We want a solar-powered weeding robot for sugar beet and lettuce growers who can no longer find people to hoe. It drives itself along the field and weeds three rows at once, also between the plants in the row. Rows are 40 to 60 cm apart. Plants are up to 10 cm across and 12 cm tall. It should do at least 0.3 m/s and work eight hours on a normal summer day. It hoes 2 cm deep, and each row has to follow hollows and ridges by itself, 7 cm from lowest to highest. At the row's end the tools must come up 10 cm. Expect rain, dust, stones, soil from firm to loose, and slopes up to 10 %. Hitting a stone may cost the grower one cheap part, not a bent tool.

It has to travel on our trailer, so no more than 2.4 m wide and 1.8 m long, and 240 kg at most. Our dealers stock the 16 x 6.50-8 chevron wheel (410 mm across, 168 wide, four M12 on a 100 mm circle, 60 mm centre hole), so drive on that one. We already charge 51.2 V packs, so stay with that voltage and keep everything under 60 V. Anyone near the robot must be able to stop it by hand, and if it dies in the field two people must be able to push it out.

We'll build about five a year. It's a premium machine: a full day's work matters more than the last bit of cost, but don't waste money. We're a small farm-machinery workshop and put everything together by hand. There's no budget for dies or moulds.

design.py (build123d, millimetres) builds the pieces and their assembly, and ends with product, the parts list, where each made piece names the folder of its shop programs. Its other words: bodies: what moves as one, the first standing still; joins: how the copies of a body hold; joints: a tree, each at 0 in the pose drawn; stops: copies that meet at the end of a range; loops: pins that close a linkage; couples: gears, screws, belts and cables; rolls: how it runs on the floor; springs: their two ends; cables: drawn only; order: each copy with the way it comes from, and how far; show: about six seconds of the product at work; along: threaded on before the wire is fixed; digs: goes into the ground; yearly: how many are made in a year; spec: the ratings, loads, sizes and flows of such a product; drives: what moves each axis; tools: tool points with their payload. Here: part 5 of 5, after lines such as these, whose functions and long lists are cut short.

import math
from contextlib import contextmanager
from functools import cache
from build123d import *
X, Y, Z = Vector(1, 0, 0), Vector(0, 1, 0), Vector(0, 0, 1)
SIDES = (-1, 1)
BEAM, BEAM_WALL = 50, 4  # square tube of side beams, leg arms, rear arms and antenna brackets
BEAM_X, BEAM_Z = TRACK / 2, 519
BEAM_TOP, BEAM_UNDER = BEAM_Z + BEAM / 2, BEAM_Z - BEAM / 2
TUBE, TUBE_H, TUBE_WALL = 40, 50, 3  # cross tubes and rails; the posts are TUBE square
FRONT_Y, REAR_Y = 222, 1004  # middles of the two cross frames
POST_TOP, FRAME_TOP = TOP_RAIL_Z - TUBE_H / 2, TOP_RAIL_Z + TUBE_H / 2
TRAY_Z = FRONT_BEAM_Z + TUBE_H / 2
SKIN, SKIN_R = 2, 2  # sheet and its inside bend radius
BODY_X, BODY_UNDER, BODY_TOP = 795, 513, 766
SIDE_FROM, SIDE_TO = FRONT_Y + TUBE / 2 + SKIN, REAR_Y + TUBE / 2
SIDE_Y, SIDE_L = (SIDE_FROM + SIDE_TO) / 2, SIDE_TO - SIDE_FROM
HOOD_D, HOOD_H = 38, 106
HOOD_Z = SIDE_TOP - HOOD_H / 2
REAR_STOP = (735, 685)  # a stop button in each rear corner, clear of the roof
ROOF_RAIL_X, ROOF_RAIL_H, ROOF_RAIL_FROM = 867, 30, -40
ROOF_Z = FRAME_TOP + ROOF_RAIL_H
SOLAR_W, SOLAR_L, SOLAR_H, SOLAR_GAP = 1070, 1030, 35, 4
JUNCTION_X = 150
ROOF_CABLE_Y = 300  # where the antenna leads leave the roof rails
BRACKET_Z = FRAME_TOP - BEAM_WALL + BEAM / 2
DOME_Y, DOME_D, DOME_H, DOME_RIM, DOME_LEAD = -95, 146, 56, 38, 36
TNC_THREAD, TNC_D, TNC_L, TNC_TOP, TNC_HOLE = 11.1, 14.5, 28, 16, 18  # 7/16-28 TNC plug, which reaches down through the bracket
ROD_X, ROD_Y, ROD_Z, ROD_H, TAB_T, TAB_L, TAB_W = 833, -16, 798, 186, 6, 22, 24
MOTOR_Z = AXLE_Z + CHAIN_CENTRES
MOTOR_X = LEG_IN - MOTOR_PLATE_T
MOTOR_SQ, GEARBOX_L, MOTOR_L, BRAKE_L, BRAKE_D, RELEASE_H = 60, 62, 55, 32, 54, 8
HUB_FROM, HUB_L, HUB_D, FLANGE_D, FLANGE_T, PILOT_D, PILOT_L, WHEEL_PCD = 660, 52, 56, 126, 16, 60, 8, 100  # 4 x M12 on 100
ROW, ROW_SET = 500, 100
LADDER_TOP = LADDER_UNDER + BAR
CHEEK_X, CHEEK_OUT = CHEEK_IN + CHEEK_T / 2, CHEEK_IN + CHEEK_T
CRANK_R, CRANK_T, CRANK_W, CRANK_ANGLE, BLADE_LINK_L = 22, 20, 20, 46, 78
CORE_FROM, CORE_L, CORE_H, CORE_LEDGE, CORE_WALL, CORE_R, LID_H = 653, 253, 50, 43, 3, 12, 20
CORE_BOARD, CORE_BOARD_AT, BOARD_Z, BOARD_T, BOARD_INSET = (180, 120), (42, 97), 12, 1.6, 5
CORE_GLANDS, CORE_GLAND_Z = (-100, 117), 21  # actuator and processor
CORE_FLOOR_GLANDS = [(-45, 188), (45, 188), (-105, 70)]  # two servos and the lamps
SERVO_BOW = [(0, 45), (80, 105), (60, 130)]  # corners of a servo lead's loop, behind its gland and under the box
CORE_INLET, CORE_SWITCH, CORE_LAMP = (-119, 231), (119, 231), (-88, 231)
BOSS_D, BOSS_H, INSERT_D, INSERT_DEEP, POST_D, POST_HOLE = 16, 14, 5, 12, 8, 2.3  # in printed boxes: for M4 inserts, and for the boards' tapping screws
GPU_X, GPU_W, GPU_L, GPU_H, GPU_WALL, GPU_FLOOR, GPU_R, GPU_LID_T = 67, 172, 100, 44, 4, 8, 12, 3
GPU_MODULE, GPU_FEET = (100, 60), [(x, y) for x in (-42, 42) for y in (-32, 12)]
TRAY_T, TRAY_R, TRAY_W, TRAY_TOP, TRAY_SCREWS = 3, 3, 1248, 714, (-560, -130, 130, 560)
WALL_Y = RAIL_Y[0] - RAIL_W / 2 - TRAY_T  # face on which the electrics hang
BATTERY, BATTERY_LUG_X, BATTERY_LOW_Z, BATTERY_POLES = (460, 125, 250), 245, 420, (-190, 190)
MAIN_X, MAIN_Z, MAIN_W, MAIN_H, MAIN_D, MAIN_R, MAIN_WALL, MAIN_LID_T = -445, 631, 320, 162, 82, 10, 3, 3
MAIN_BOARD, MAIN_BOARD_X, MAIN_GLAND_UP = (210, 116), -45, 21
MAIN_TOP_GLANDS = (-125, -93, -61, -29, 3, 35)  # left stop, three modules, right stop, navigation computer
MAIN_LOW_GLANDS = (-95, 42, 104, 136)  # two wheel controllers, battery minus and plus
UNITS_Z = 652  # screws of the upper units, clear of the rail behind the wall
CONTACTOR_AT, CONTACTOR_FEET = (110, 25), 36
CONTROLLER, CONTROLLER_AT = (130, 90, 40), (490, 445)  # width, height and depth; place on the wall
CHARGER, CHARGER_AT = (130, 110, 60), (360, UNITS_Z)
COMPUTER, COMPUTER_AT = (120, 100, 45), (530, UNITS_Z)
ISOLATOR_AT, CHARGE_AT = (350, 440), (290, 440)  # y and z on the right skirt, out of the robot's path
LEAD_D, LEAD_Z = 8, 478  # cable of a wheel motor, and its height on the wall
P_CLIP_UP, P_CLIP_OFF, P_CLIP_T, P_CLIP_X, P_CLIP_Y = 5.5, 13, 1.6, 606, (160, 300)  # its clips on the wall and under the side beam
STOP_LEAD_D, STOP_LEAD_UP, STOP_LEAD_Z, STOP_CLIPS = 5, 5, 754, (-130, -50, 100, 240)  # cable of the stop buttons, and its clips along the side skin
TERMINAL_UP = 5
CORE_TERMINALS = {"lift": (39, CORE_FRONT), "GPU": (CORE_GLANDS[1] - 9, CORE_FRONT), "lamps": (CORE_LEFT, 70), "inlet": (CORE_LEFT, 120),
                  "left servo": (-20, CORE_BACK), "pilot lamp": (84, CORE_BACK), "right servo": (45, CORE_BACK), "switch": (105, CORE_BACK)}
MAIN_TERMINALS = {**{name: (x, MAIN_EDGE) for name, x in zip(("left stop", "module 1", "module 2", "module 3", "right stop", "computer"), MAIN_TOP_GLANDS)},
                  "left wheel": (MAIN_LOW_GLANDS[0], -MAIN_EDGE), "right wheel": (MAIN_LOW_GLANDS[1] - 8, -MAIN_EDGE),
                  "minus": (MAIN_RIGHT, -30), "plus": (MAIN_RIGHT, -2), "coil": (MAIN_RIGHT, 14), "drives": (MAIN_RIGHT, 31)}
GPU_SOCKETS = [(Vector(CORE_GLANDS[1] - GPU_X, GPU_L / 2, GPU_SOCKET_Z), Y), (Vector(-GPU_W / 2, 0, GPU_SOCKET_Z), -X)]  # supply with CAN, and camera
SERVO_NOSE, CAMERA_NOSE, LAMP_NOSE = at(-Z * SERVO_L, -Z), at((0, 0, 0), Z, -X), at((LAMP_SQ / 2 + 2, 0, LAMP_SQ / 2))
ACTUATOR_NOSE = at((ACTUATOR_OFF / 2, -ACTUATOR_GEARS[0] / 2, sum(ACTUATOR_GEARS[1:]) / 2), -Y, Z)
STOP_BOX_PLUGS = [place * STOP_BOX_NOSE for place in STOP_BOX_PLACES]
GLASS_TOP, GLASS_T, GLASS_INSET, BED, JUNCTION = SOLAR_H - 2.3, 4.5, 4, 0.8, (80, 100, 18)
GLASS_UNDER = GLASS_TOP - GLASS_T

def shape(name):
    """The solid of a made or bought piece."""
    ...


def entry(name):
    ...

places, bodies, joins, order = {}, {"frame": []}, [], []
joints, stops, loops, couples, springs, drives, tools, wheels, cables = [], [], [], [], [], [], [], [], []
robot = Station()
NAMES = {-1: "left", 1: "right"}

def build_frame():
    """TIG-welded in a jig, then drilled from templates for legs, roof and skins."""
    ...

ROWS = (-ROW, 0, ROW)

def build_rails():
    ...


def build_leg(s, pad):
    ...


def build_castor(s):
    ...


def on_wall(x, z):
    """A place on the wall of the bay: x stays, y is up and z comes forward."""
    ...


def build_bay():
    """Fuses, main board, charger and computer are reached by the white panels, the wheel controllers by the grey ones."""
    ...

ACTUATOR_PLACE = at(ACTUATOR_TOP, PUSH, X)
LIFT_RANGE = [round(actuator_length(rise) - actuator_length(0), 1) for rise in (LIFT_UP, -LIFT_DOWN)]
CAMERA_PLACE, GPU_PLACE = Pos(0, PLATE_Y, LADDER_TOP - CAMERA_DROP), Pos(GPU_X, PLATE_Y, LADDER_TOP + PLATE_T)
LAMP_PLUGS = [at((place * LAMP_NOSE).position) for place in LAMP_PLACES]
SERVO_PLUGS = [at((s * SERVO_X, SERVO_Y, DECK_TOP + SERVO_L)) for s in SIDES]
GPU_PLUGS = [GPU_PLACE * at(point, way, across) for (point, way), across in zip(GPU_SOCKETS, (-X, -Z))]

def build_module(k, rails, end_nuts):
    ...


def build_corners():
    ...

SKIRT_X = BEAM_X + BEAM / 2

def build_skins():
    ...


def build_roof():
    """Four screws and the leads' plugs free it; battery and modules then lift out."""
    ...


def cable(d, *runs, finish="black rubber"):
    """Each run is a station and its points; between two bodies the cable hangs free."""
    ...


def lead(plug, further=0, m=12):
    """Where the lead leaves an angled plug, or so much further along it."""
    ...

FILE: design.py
def wire_bay():
    box, up = robot.on(shift=on_wall(MAIN_X, MAIN_Z)), BOARD_Z + BOARD_T + TERMINAL_UP
    gland_y, floor, pole_y = WALL_Y - MAIN_GLAND_UP, TRAY_Z + TRAY_T + 3.6, WALL_Y - BATTERY[1] / 2
    end = {name: Vector(box.point((*p, up))) for name, p in MAIN_TERMINALS.items()}
    low_x, top_x = ([MAIN_X + x for x in row] for row in (MAIN_LOW_GLANDS, MAIN_TOP_GLANDS))
    inside, over, behind = MAIN_H / 2 - 10, MAIN_Z + MAIN_H / 2 + 49, WALL_Y + TRAY_T + 4.5
    studs = [Vector(box.point((CONTACTOR_AT[0], CONTACTOR_AT[1] + s * 13, BOSS_H + 57))) for s in SIDES]

    def from_below(k, name):
        """Up through a gland, and on to a terminal."""
        x, goal = low_x[k], end[name]
        return [(x, gland_y, MAIN_Z - inside), goal] if abs(goal.X - x) < 10 else [(x, gland_y, goal.Z), goal]

    def along_floor(k, lane):
        return [(BATTERY_LUG_X, lane, floor), (low_x[k], lane, floor), (low_x[k], gland_y, floor)]

    def from_above(k, name):
        return [end[name], (top_x[k], gland_y, MAIN_Z + inside), (top_x[k], gland_y, over)]

    def trunk(k, name, z):
        """Over the wall, and along its back."""
        return [*from_above(k, name), (top_x[k] + 50, behind + 10, over), (top_x[k] + 170, behind, z)]

    pole_z, block = TRAY_Z + TRAY_T + BATTERY[2] + 7, Vector(SKIRT_X - 51, *ISOLATOR_AT)  # the back of the isolator's contacts
    battery_in, solar_in, charger_out, out = block + (0, -12, -12), block + (0, 12, 12), block + (0, -12, 12), block + (18, -12, -25)
    cable(6, (robot, (BATTERY_POLES[1] + 22, pole_y, pole_z), (262, pole_y, pole_z), (262, pole_y, battery_in.Z), (630, pole_y, battery_in.Z), battery_in - X * 28, battery_in), finish="red rubber")
    to_box = [out, out - Z * 22, (600, 247, floor + 9), (360, 247, floor + 9), (320, 247, floor), *along_floor(3, 247)]
    cable(6, (robot, *to_box, (low_x[3], gland_y, MAIN_Z - 66), (low_x[3], studs[0].Y, MAIN_Z - 20), (low_x[3], studs[0].Y, studs[0].Z), studs[0] + X * 5), finish="red rubber")
    cable(6, (robot, (BATTERY_POLES[0] - 22, pole_y, pole_z), (-248, pole_y, pole_z), (-248, pole_y - 4, 470), (low_x[2], pole_y - 4, 470), (low_x[2], gland_y, 470), *from_below(2, "minus")))
    for stud, name in zip(studs, ("plus", "drives")):
        cable(5, (robot, stud - X * 5, (end[name].X + 18, stud.Y, end[name].Z), end[name] + (0, -14, 0), end[name]), finish="red rubber")
    cable(3, (robot, box.point((CONTACTOR_AT[0] - 26, CONTACTOR_AT[1] - 6, up + 2)), end["coil"]))
    charger, lid = Vector(CHARGER_AT[0] - CHARGER[0] / 2, gland_y, UNITS_Z + 35), pole_z - 4
    under, inlet = Vector(CHARGER_AT[0], charger_out.Y, UNITS_Z - CHARGER[1] / 2), Vector(SKIRT_X - 11, *CHARGE_AT)
    cable(8, (robot, charger_out, charger_out - X * 48, (charger_out.X - 48, under.Y, under.Z - 37), under + (20, 0, -37), under + X * 20))  # two cores: the panels' plus in, the charger's plus out
    cable(7, (robot, inlet, inlet - X * 64, inlet + (-64, 0, 90), under + (-20, -10, -67), under + (-20, -10, 0)))
    cable(5.5, (robot, charger, charger - X * 30, (170, gland_y, lid), (-100, gland_y, lid), (-145, pole_y, pole_z), (BATTERY_POLES[0] + 22, pole_y, pole_z)))
    inner, outer = (CONTROLLER_AT[0] + s * CONTROLLER[0] / 2 for s in SIDES)
    cable(7, (robot, (low_x[0], gland_y, CONTROLLER_AT[1] + CONTROLLER[1] / 2), *from_below(0, "left wheel")))
    cable(7, (robot, (inner, gland_y, 412), (inner - 32, gland_y, 412), (inner - 32, 300, floor), (inner - 32, 232, floor), *along_floor(1, 232)[1:], *from_below(1, "right wheel")))
    for s in SIDES:
        x, y, z, brake = s * (BEAM_X - P_CLIP_OFF), WALL_Y - P_CLIP_UP, BEAM_UNDER - P_CLIP_UP, s * (MOTOR_X - GEARBOX_L - MOTOR_L - 0.6 * BRAKE_L)
        on_tray = [(s * outer, gland_y, LEAD_Z), (s * (outer + 8), gland_y, LEAD_Z), (s * (P_CLIP_X - 13), y, LEAD_Z), (s * (P_CLIP_X + 14), y, LEAD_Z)]
        cable(LEAD_D, (robot, *on_tray, (x, y, z), (x, P_CLIP_Y[0] - 20, z), (brake, 60, MOTOR_Z), (brake, BRAKE_D / 2, MOTOR_Z)))
    stop_in = BODY_X - SKIN - STOP_LEAD_UP
    left = [*from_above(0, "left stop")[:2], (top_x[0], gland_y, STOP_LEAD_Z + 2), (top_x[0], behind + 40, STOP_LEAD_Z)]
    for s, way in ((-1, left), (1, [*trunk(4, "right stop", 695), (TRAY_W / 2 - 20, behind, 695), (stop_in - 50, behind + 40, STOP_LEAD_Z)])):
        along_skin = [(s * stop_in, behind + 40, STOP_LEAD_Z), (s * stop_in, SIDE_Y, STOP_LEAD_Z), (s * stop_in, SIDE_Y, HOOD_Z + 34), (s * (BODY_X - SKIN), SIDE_Y, HOOD_Z + 20)]
        cable(STOP_LEAD_D, (robot, *way, *along_skin), finish="yellow rubber")
        onward, rear = [(x, y + 8, z) for x, y, z in along_skin[:0:-1]], Vector(s * REAR_STOP[0], SIDE_TO - 43, REAR_STOP[1] + 10)
        cable(STOP_LEAD_D, (robot, *onward, (s * stop_in, rear.Y - 60, STOP_LEAD_Z), rear - Y * 32, rear), finish="yellow rubber")
        # From the front button under the roof, over the top rail and the side skin, to the back of the side button
        start, x, y, clip_z = lead(STOP_BOX_PLUGS[s > 0]), s * (ROOF_RAIL_X - TUBE / 2 - STOP_LEAD_UP), SIDE_Y - 8, FRAME_TOP + ROOF_RAIL_H / 2
        along_roof = [(x, start.Y, start.Z), (x, 30, FRAME_TOP - 4), (x, 120, FRAME_TOP - 4), (x, 170, FRAME_TOP + 4), (x, 320, FRAME_TOP + 4), (x, 370, clip_z), (x, y, clip_z)]
        to_side = [(s * (BODY_X - 29), y, clip_z), (s * (BODY_X - 29), y, HOOD_Z), (s * (BODY_X + HOOD_D - SKIN - 43), y, HOOD_Z)]
        cable(STOP_LEAD_D, (robot, start, *along_roof, *to_side), finish="yellow rubber")
    computer, top = Vector(COMPUTER_AT[0], gland_y, COMPUTER_AT[1] + COMPUTER[1] / 2), FRAME_TOP + ROOF_RAIL_H / 2
    cable(6, (robot, *trunk(5, "computer", 702), (360, behind, 702), (430, behind + 4, 745), computer + (-40, 0, 45), computer - X * 40))
    for k, row in enumerate(ROWS, 1):
        x, z = row + CORE_INLET[0], 668 + 9 * (k - 1)
        way = [*trunk(k, f"module {k}", z), (x, behind, z), (x, behind + 60, over - 6)] if k > 1 else from_above(k, f"module {k}")
        anchor = Vector(way[-1][0], behind + 90, way[-1][2])
        core = robot.on(f"module {k}", Pos(row, CORE_FROM, LADDER_TOP))
        plug = lead(Pos(*CORE_INLET, CORE_H), m=16)
        bow = [plug + (60, -50, 2), plug + (60, 34, 0), plug + Y * 34, plug]  # its slack for the row setting
        cable(8, (robot, *way, anchor), (core, *bow))
    # Solar panels and antennas
    boxes = [Vector(s * JUNCTION_X, SOLAR_L / 2, ROOF_Z + GLASS_UNDER - JUNCTION[2] / 2) for s in SIDES]
    inward = X * JUNCTION[0] / 2
    for s, junction in zip(SIDES, boxes):
        colour, across, y = "red rubber" if s > 0 else "black rubber", Y * s * 20, behind + 30 + 5 * s
        ends = [boxes[0] + inward + across, boxes[1] - inward + across]
        cable(5.5, (robot, ends[0], ends[0] + X * 25, (-45, ends[0].Y, top + 5), (45, ends[0].Y, top + 5), ends[1] - X * 25, ends[1]), finish=colour)
        x, drop_y = (solar_in.X - 34, solar_in.Y) if s > 0 else (CHARGER_AT[0], gland_y)
        down = [solar_in - X * 34, solar_in] if s > 0 else [(x, drop_y, UNITS_Z + CHARGER[1] / 2)]
        cable(5.5, (robot, junction - Y * JUNCTION[1] / 2, (junction.X, y + 30, junction.Z), (junction.X + 50, y, top + 7), (x, y, top + 7), (x, drop_y, top + 7), *down), finish=colour)
        x, lead_y, goal = s * ROOF_RAIL_X, DOME_Y + DOME_LEAD, computer + X * (25 * s + 15)
        way = [(x, lead_y, BRACKET_Z + BEAM / 2 + TNC_TOP - TNC_L), (x, lead_y, top), (x + s * 11, 80, top), (x + s * 11, ROOF_CABLE_Y, top), (s * (BODY_X - 30), ROOF_CABLE_Y, top)]
        beside_rail = [(-600, FRONT_Y + TUBE / 2 + 3, FRAME_TOP - 8), (400, FRONT_Y + TUBE / 2 + 3, FRAME_TOP - 8)] if s < 0 else []
        cable(5, (robot, *way, *beside_rail, goal + Z * 60, goal))
    under = FRAME_TOP - 3
    cable(3, (robot, (ROD_X, ROD_Y, ROD_Z - 12), (ROD_X, ROD_Y, under), (ROD_X, 120, under), (ROD_X, 170, FRAME_TOP + 3), (ROD_X, 270, FRAME_TOP + 3), (640, 270, FRAME_TOP + 3), computer + (15, 0, 50), computer + X * 15))


def wire_module(k):
    row = robot.on(f"module {k}", Pos(X * ROWS[k - 1]))
    core, head = row.on(shift=Pos(0, CORE_FROM, LADDER_TOP)), row.on(f"head {k}")
    end = {name: Vector(*p, BOARD_Z + BOARD_T + TERMINAL_UP) for name, p in CORE_TERMINALS.items()}
    origin, (supply, picture), camera_plug = Vector(0, CORE_FROM, LADDER_TOP), GPU_PLUGS, CAMERA_PLACE * CAMERA_NOSE
    x, over = CORE_GLANDS[1], lead(supply, 18) - origin
    cable(4, (core, end["GPU"], (x, 16, CORE_GLAND_Z), (x, -48, CORE_GLAND_Z), (x, -48, over.Z), over, lead(supply) - origin))
    cable(4, (row, lead(camera_plug), lead(camera_plug, 37), lead(picture, 37), lead(picture)))
    gpu, side = row.on(shift=GPU_PLACE), GPU_MODULE[0] / 2 - 13
    rear, left = (point - way * (GPU_WALL + 11) for point, way in GPU_SOCKETS)
    cable(3, (gpu, rear, (rear.X, 0, rear.Z), (side, 0, rear.Z)))  # the sockets' inner leads
    cable(3, (gpu, left, (-side, 0, left.Z)))
    x, plug = CORE_GLANDS[0], ACTUATOR_PLACE * ACTUATOR_NOSE
    inside = [end["lift"], (end["lift"].X, 26, CORE_GLAND_Z), (x, 26, CORE_GLAND_Z)]
    cable(5, (core, *inside, (x, -41, CORE_GLAND_Z), (x + 19, -41, CORE_GLAND_Z)), (row.on(f"actuator {k}"), lead(plug, 6), lead(plug)))
    for s, gland, plug in zip(SIDES, CORE_FLOOR_GLANDS, SERVO_PLUGS):
        # It hangs in a bow to the rear, which is its slack for the head's travel.
        bow = [Vector(*gland) + (0, back, -drop) for back, drop in SERVO_BOW]
        cable(6, (core, end[f"{NAMES[s]} servo"], (*gland, 34), *bow), (head, lead(plug, 44), lead(plug)))
    for s, plug in zip(SIDES, LAMP_PLUGS):
        # The lamps' leads share a gland with a two-hole seal; the right one crosses by the cheeks' windows.
        x, y, high, cheek = CORE_FLOOR_GLANDS[2][0] + s * 1.7, CORE_FLOOR_GLANDS[2][1], -45, Vector(s * (CHEEK_OUT + 4), 528, 0) - origin
        down = [(x, cheek.Y, high), (cheek.X, cheek.Y, high)] if s > 0 else [(x, cheek.Y, high), (cheek.X, cheek.Y, high - 40)]
        cable(3, (core, end["lamps"], (x, y, 24), (x, y, high), *down, (cheek.X, cheek.Y - 18, -240), lead(plug, 25) - origin, lead(plug) - origin))
    cable(5, (core, (*CORE_INLET, CORE_H - CORE_WALL - 11), (*CORE_INLET, 16), (CORE_INLET[0], end["inlet"].Y, 16), end["inlet"]))
    cable(3, (core, (*CORE_SWITCH, CORE_H - 17), (*CORE_SWITCH, end["switch"].Z), end["switch"]), finish="red rubber")
    cable(2.5, (core, (*CORE_LAMP, CORE_H - CORE_WALL - 11), (*CORE_LAMP, 22), (end["pilot lamp"].X, CORE_LAMP[1] - 16, 22), end["pilot lamp"]))


def build_robot():
    pads = build_frame()
    rails, end_nuts = build_rails()
    build_corners()
    for s in SIDES:
        build_leg(s, pads[s])
        build_castor(s)
    build_bay()
    for k in (1, 2, 3):
        build_module(k, rails, end_nuts)
        wire_module(k)
    build_skins()
    build_roof()
    wire_bay()


def copies(name):
    return [place * shape(name) for place in places[name]]


def blades(angle):
    return {f"{side} blade {k}": angle for side in NAMES.values() for k in (1, 2, 3)}


def lifts(stroke):
    return {f"{joint} {k}": value for k in (1, 2, 3) for joint, value in (("lift", stroke), ("float", 0))}


if __name__ == "__main__":
    build_robot()
    assembly = Compound(children=[
        *copies("Cross tube"),  # Cross tube
        *copies("Side beam"),  # Side beam
        *copies("Leg arm"),  # Leg arm
        *copies("Rear arm"),  # Rear arm
        *copies("Leg pad"),  # Leg pad
        *copies("Castor plate"),  # Castor plate
        *copies("Gusset"),  # Gusset
        *copies("Lower post"),  # Lower post
        *copies("Front beam"),  # Front beam
        *copies("Upper post"),  # Upper post
        *copies("Top rail"),  # Top rail
        *copies("Equipment tray"),  # Equipment tray
        *copies("Module rail"),  # Module rail
        *copies("Clamp strip"),  # Clamp strip
        *copies("Corner sheet"),  # Corner sheet
        *copies("Drive axle"),  # Drive axle
        *copies("Bearing spacer"),  # Bearing spacer
        *copies("Barrel spacer"),  # Barrel spacer
        *copies("Bearing barrel"),  # Bearing barrel
        *copies("Leg case"),  # Leg case
        *copies("Motor plate"),  # Motor plate
        *copies("Sprocket spacer"),  # Sprocket spacer
        *copies("Motor guard"),  # Motor guard
        *copies("Wheel hub"),  # Wheel hub
        *copies("Leg cover"),  # Leg cover
        *copies("Leg cap"),  # Leg cap
        *copies("Kingpin"),  # Kingpin
        *copies("Fork crown"),  # Fork crown
        *copies("Fork cheek"),  # Fork cheek
        *copies("Wheel spacer"),  # Wheel spacer
        *copies("Main box"),  # Main box
        *copies("Main board"),  # Main board
        *copies("Main box gasket"),  # Main box gasket
        *copies("Main box lid"),  # Main box lid
        *copies("Guide shoe"),  # Guide shoe
        *copies("Clamp shoe"),  # Clamp shoe
        *copies("Cross plate"),  # Cross plate
        *copies("Ladder bar"),  # Ladder bar
        *copies("Hanger cheek"),  # Hanger cheek
        *copies("GPU core box"),  # GPU core box
        *copies("GPU core gasket"),  # GPU core gasket
        *copies("GPU core lid"),  # GPU core lid
        *copies("Link rod"),  # Link rod
        *copies("Upper link"),  # Upper link
        *copies("Rod sleeve"),  # Rod sleeve
        *copies("Lift link"),  # Lift link
        *copies("Lift pin"),  # Lift pin
        *copies("Float sleeve"),  # Float sleeve
        *copies("Down spring"),  # Down spring
        *copies("Tool bar"),  # Tool bar
        *copies("Pivot tube"),  # Pivot tube
        *copies("Servo deck"),  # Servo deck
        *copies("Head cheek"),  # Head cheek
        *copies("Crank"),  # Crank
        *copies("Crank case"),  # Crank case
        *copies("Pivot spacer"),  # Pivot spacer
        *copies("Swing arm"),  # Swing arm
        *copies("Blade link"),  # Blade link
        *copies("Shank"),  # Shank
        *copies("Left blade"),  # Left blade
        *copies("Right blade"),  # Right blade
        *copies("Crank case floor"),  # Crank case floor
        *copies("Wheel stem"),  # Wheel stem
        *copies("Power core box"),  # Power core box
        *copies("Core board"),  # Core board
        *copies("Power core gasket"),  # Power core gasket
        *copies("Power core lid"),  # Power core lid
        *copies("Side skirt"),  # Side skirt
        *copies("Switch skirt"),  # Switch skirt
        *copies("Side skin"),  # Side skin
        *copies("Side hood"),  # Side hood
        *copies("Rear skirt"),  # Rear skirt
        *copies("Rear corner"),  # Rear corner
        *copies("Rear hatch"),  # Rear hatch
        *copies("Middle panel"),  # Middle panel
        *copies("Outer panel"),  # Outer panel
        *copies("White panel"),  # White panel
        *copies("White side panel"),  # White side panel
        *copies("Nose strip"),  # Nose strip
        *copies("Roof cross rail"),  # Roof cross rail
        *copies("Drip strip"),  # Drip strip
        *copies("Roof rail"),  # Roof rail
        *copies("Antenna bracket"),  # Antenna bracket
        *copies("Antenna tab"),  # Antenna tab
        *copies("Drive tyre"),  # Drive tyre
        *copies("Drive rim"),  # Drive rim
        *copies("Wheel gearbox"),  # Wheel gearbox
        *copies("Wheel motor"),  # Wheel motor
        *copies("Wheel brake and encoder"),  # Wheel brake and encoder
        *copies("Brake release"),  # Brake release
        *copies("Wheel motor shaft"),  # Wheel motor shaft
        *copies("Small sprocket"),  # Small sprocket
        *copies("Large sprocket"),  # Large sprocket
        *copies("Chain"),  # Chain
        *copies("Barrel bearing inner ring"),  # Barrel bearing inner ring
        *copies("Barrel bearing outer ring"),  # Barrel bearing outer ring
        *copies("Pivot bearing inner ring"),  # Pivot bearing inner ring
        *copies("Pivot bearing outer ring"),  # Pivot bearing outer ring
        *copies("Bore circlip"),  # Bore circlip
        *copies("Shaft seal"),  # Shaft seal
        *copies("Hub key"),  # Hub key
        *copies("Sprocket key"),  # Sprocket key
        *copies("Motor key"),  # Motor key
        *copies("Servo key"),  # Servo key
        *copies("Hub cap"),  # Hub cap
        *copies("Grommet"),  # Grommet
        *copies("Cable clip"),  # Cable clip
        *copies("Stick-on clip"),  # Stick-on clip
        *copies("Cable tie"),  # Cable tie
        *copies("Arm plug"),  # Arm plug
        *copies("Rail plug"),  # Rail plug
        *copies("Castor tyre"),  # Castor tyre
        *copies("Castor inner tube"),  # Castor inner tube
        *copies("Castor rim"),  # Castor rim
        *copies("Castor bearings"),  # Castor bearings
        *copies("Depth wheel centre"),  # Depth wheel centre
        *copies("Depth wheel tread"),  # Depth wheel tread
        *copies("Blade servo"),  # Blade servo
        *copies("Blade servo shaft"),  # Blade servo shaft
        *copies("Lift actuator housing"),  # Lift actuator housing
        *copies("Lift actuator motor"),  # Lift actuator motor
        *copies("Lift actuator rod"),  # Lift actuator rod
        *copies("Link bush"),  # Link bush
        *copies("Link screw"),  # Link screw
        *copies("Pivot screw"),  # Pivot screw
        *copies("Depth wheel screw"),  # Depth wheel screw
        *copies("Spring post"),  # Spring post
        *copies("Shear bolt"),  # Shear bolt
        *copies("Stop pin"),  # Stop pin
        *copies("Cheek dowel"),  # Cheek dowel
        *copies("Standoff"),  # Standoff
        *copies("Row knob"),  # Row knob
        *copies("Thumb screw"),  # Thumb screw
        *copies("Camera"),  # Camera
        *copies("Work lamp"),  # Work lamp
        *copies("GPU module"),  # GPU module
        *copies("Rocker switch"),  # Rocker switch
        *copies("Inlet socket"),  # Inlet socket
        *copies("Inlet plug"),  # Inlet plug
        *copies("Unit socket"),  # Unit socket
        *copies("Unit plug"),  # Unit plug
        *copies("Charging socket"),  # Charging socket
        *copies("Pilot lamp"),  # Pilot lamp
        *copies("Solar frame"),  # Solar frame
        *copies("Solar glass"),  # Solar glass
        *copies("Solar edge seal"),  # Solar edge seal
        *copies("Solar cells"),  # Solar cells
        *copies("Solar junction box"),  # Solar junction box
        *copies("Dome antenna"),  # Dome antenna
        *copies("Antenna plug"),  # Antenna plug
        *copies("Antenna screw"),  # Antenna screw
        *copies("Rod antenna"),  # Rod antenna
        *copies("Antenna nut"),  # Antenna nut
        *copies("Battery"),  # Battery
        *copies("Wheel controller"),  # Wheel controller
        *copies("Solar charger"),  # Solar charger
        *copies("Navigation computer"),  # Navigation computer
        *copies("Contactor"),  # Contactor
        *copies("Stop button body"),  # Stop button body
        *copies("Stop button head"),  # Stop button head
        *copies("Stop button contacts"),  # Stop button contacts
        *copies("Stop box"),  # Stop box
        *copies("Stop box head"),  # Stop box head
        *copies("Isolator body"),  # Isolator body
        *copies("Isolator knob"),  # Isolator knob
        *copies("Isolator contacts"),  # Isolator contacts
        *copies("Fixing ring"),  # Fixing ring
        *copies("Slot nut"),  # Slot nut
        *copies("Rivet nut M5"),  # Rivet nut M5
        *copies("Rivet nut M8"),  # Rivet nut M8
        *copies("Clinch nut"),  # Clinch nut
        *copies("Stop ring"),  # Stop ring
        *copies("Insert"),  # Insert
        *copies("Dowel"),  # Dowel
        *copies("Tapping screw"),  # Tapping screw
        *copies("Washer"),  # Washer
        *copies("Pin washer"),  # Pin washer
        *copies("Washer M8"),  # Washer M8
        *copies("Washer M10"),  # Washer M10
        *copies("End washer"),  # End washer
        *copies("Gland M12"),  # Gland M12
        *copies("Gland M16"),  # Gland M16
        *copies("Gland nut M12"),  # Gland nut M12
        *copies("Gland nut M16"),  # Gland nut M16
        *copies("Lock nut M4"),  # Lock nut M4
        *copies("Lock nut M8"),  # Lock nut M8
        *copies("Lock nut M10"),  # Lock nut M10
        *copies("Lock nut M16"),  # Lock nut M16
        *copies("Castor axle"),  # Castor axle
        *copies("Nut M10"),  # Nut M10
        *copies("Button screw M4x12"),  # Button screw M4x12
        *copies("Button screw M4x16"),  # Button screw M4x16
        *copies("Button screw M4x8"),  # Button screw M4x8
        *copies("Button screw M5x12"),  # Button screw M5x12
        *copies("Button screw M5x16"),  # Button screw M5x16
        *copies("Button screw M5x8"),  # Button screw M5x8
        *copies("Button screw M6x10"),  # Button screw M6x10
        *copies("Button screw M6x12"),  # Button screw M6x12
        *copies("Button screw M8x16"),  # Button screw M8x16
        *copies("Cap screw M10x25"),  # Cap screw M10x25
        *copies("Cap screw M12x25"),  # Cap screw M12x25
        *copies("Cap screw M3x10"),  # Cap screw M3x10
        *copies("Cap screw M4x12"),  # Cap screw M4x12
        *copies("Cap screw M4x16"),  # Cap screw M4x16
        *copies("Cap screw M4x20"),  # Cap screw M4x20
        *copies("Cap screw M4x30"),  # Cap screw M4x30
        *copies("Cap screw M5x30"),  # Cap screw M5x30
        *copies("Cap screw M6x12"),  # Cap screw M6x12
        *copies("Cap screw M6x35"),  # Cap screw M6x35
        *copies("Cap screw M6x55"),  # Cap screw M6x55
        *copies("Cap screw M8x10"),  # Cap screw M8x10
        *copies("Cap screw M8x14"),  # Cap screw M8x14
        *copies("Cap screw M8x16"),  # Cap screw M8x16
        *copies("Cap screw M8x25"),  # Cap screw M8x25
        *copies("Countersunk screw M5x12"),  # Countersunk screw M5x12
        *copies("Countersunk screw M5x16"),  # Countersunk screw M5x16
        *copies("Countersunk screw M6x20"),  # Countersunk screw M6x20
        *copies("Countersunk screw M6x25"),  # Countersunk screw M6x25
        *copies("Countersunk screw M8x25"),  # Countersunk screw M8x25
        *copies("Hex bolt M12x20"),  # Hex bolt M12x20
        *copies("Hex bolt M6x20"),  # Hex bolt M6x20
        *copies("Set screw M5x6"),  # Set screw M5x6
    ])

product = {
    "name": "Solar weeding robot",
    "yearly": 5,
    "pieces": {name: entry(name) for name in places},
    "bodies": bodies,
    "joins": joins,
    "joints": joints,
    "stops": stops,
    "loops": loops,
    "couples": couples,
    "springs": springs,
    "drives": drives,
    "tools": tools,
    "rolls": {"along": [0, -1, 0], "wheels": wheels},
    "digs": [f"{side} blade-{k}" for side in ("Left", "Right") for k in (1, 2, 3)],
    "cables": cables,
    "order": order,
    "show": [
        {"move": {"roll": 200}, "seconds": 0.7},
        {"move": {"roll": 300, **blades(2 * CRANK_ANGLE)}, "seconds": 0.5},
        {"move": {"roll": 400, **blades(0)}, "seconds": 0.5},
        {"move": {"roll": 500, **blades(2 * CRANK_ANGLE)}, "seconds": 0.5},
        {"move": {"roll": 600, **blades(0)}, "seconds": 0.5},
        {"move": lifts(LIFT_RANGE[0]), "seconds": 1.2},
        {"move": {"roll": 0}, "seconds": 1.4},
        {"move": {"row 1": ROW_SET, "row 3": -ROW_SET}, "seconds": 0.5},
        {"move": {"row 1": 0, "row 3": 0}, "seconds": 0.5},
        {"move": lifts(0), "seconds": 1.2},
    ],
    # At work it takes about 400 W, of which the roof gives 150 in the mean; watts is what is left for the battery
    "spec": {"grams": 215000, "volts": 51.2, "watts": 250, "run_hours": 8, "mates": [["Wheel hub-1", f"PCD {WHEEL_PCD}"]],
             "loads": [{"on": "Right blade-2", "newtons": 360, "way": [0, 1, 0]}, {"joint": "right wheel", "newton_metres": 130}]},
}
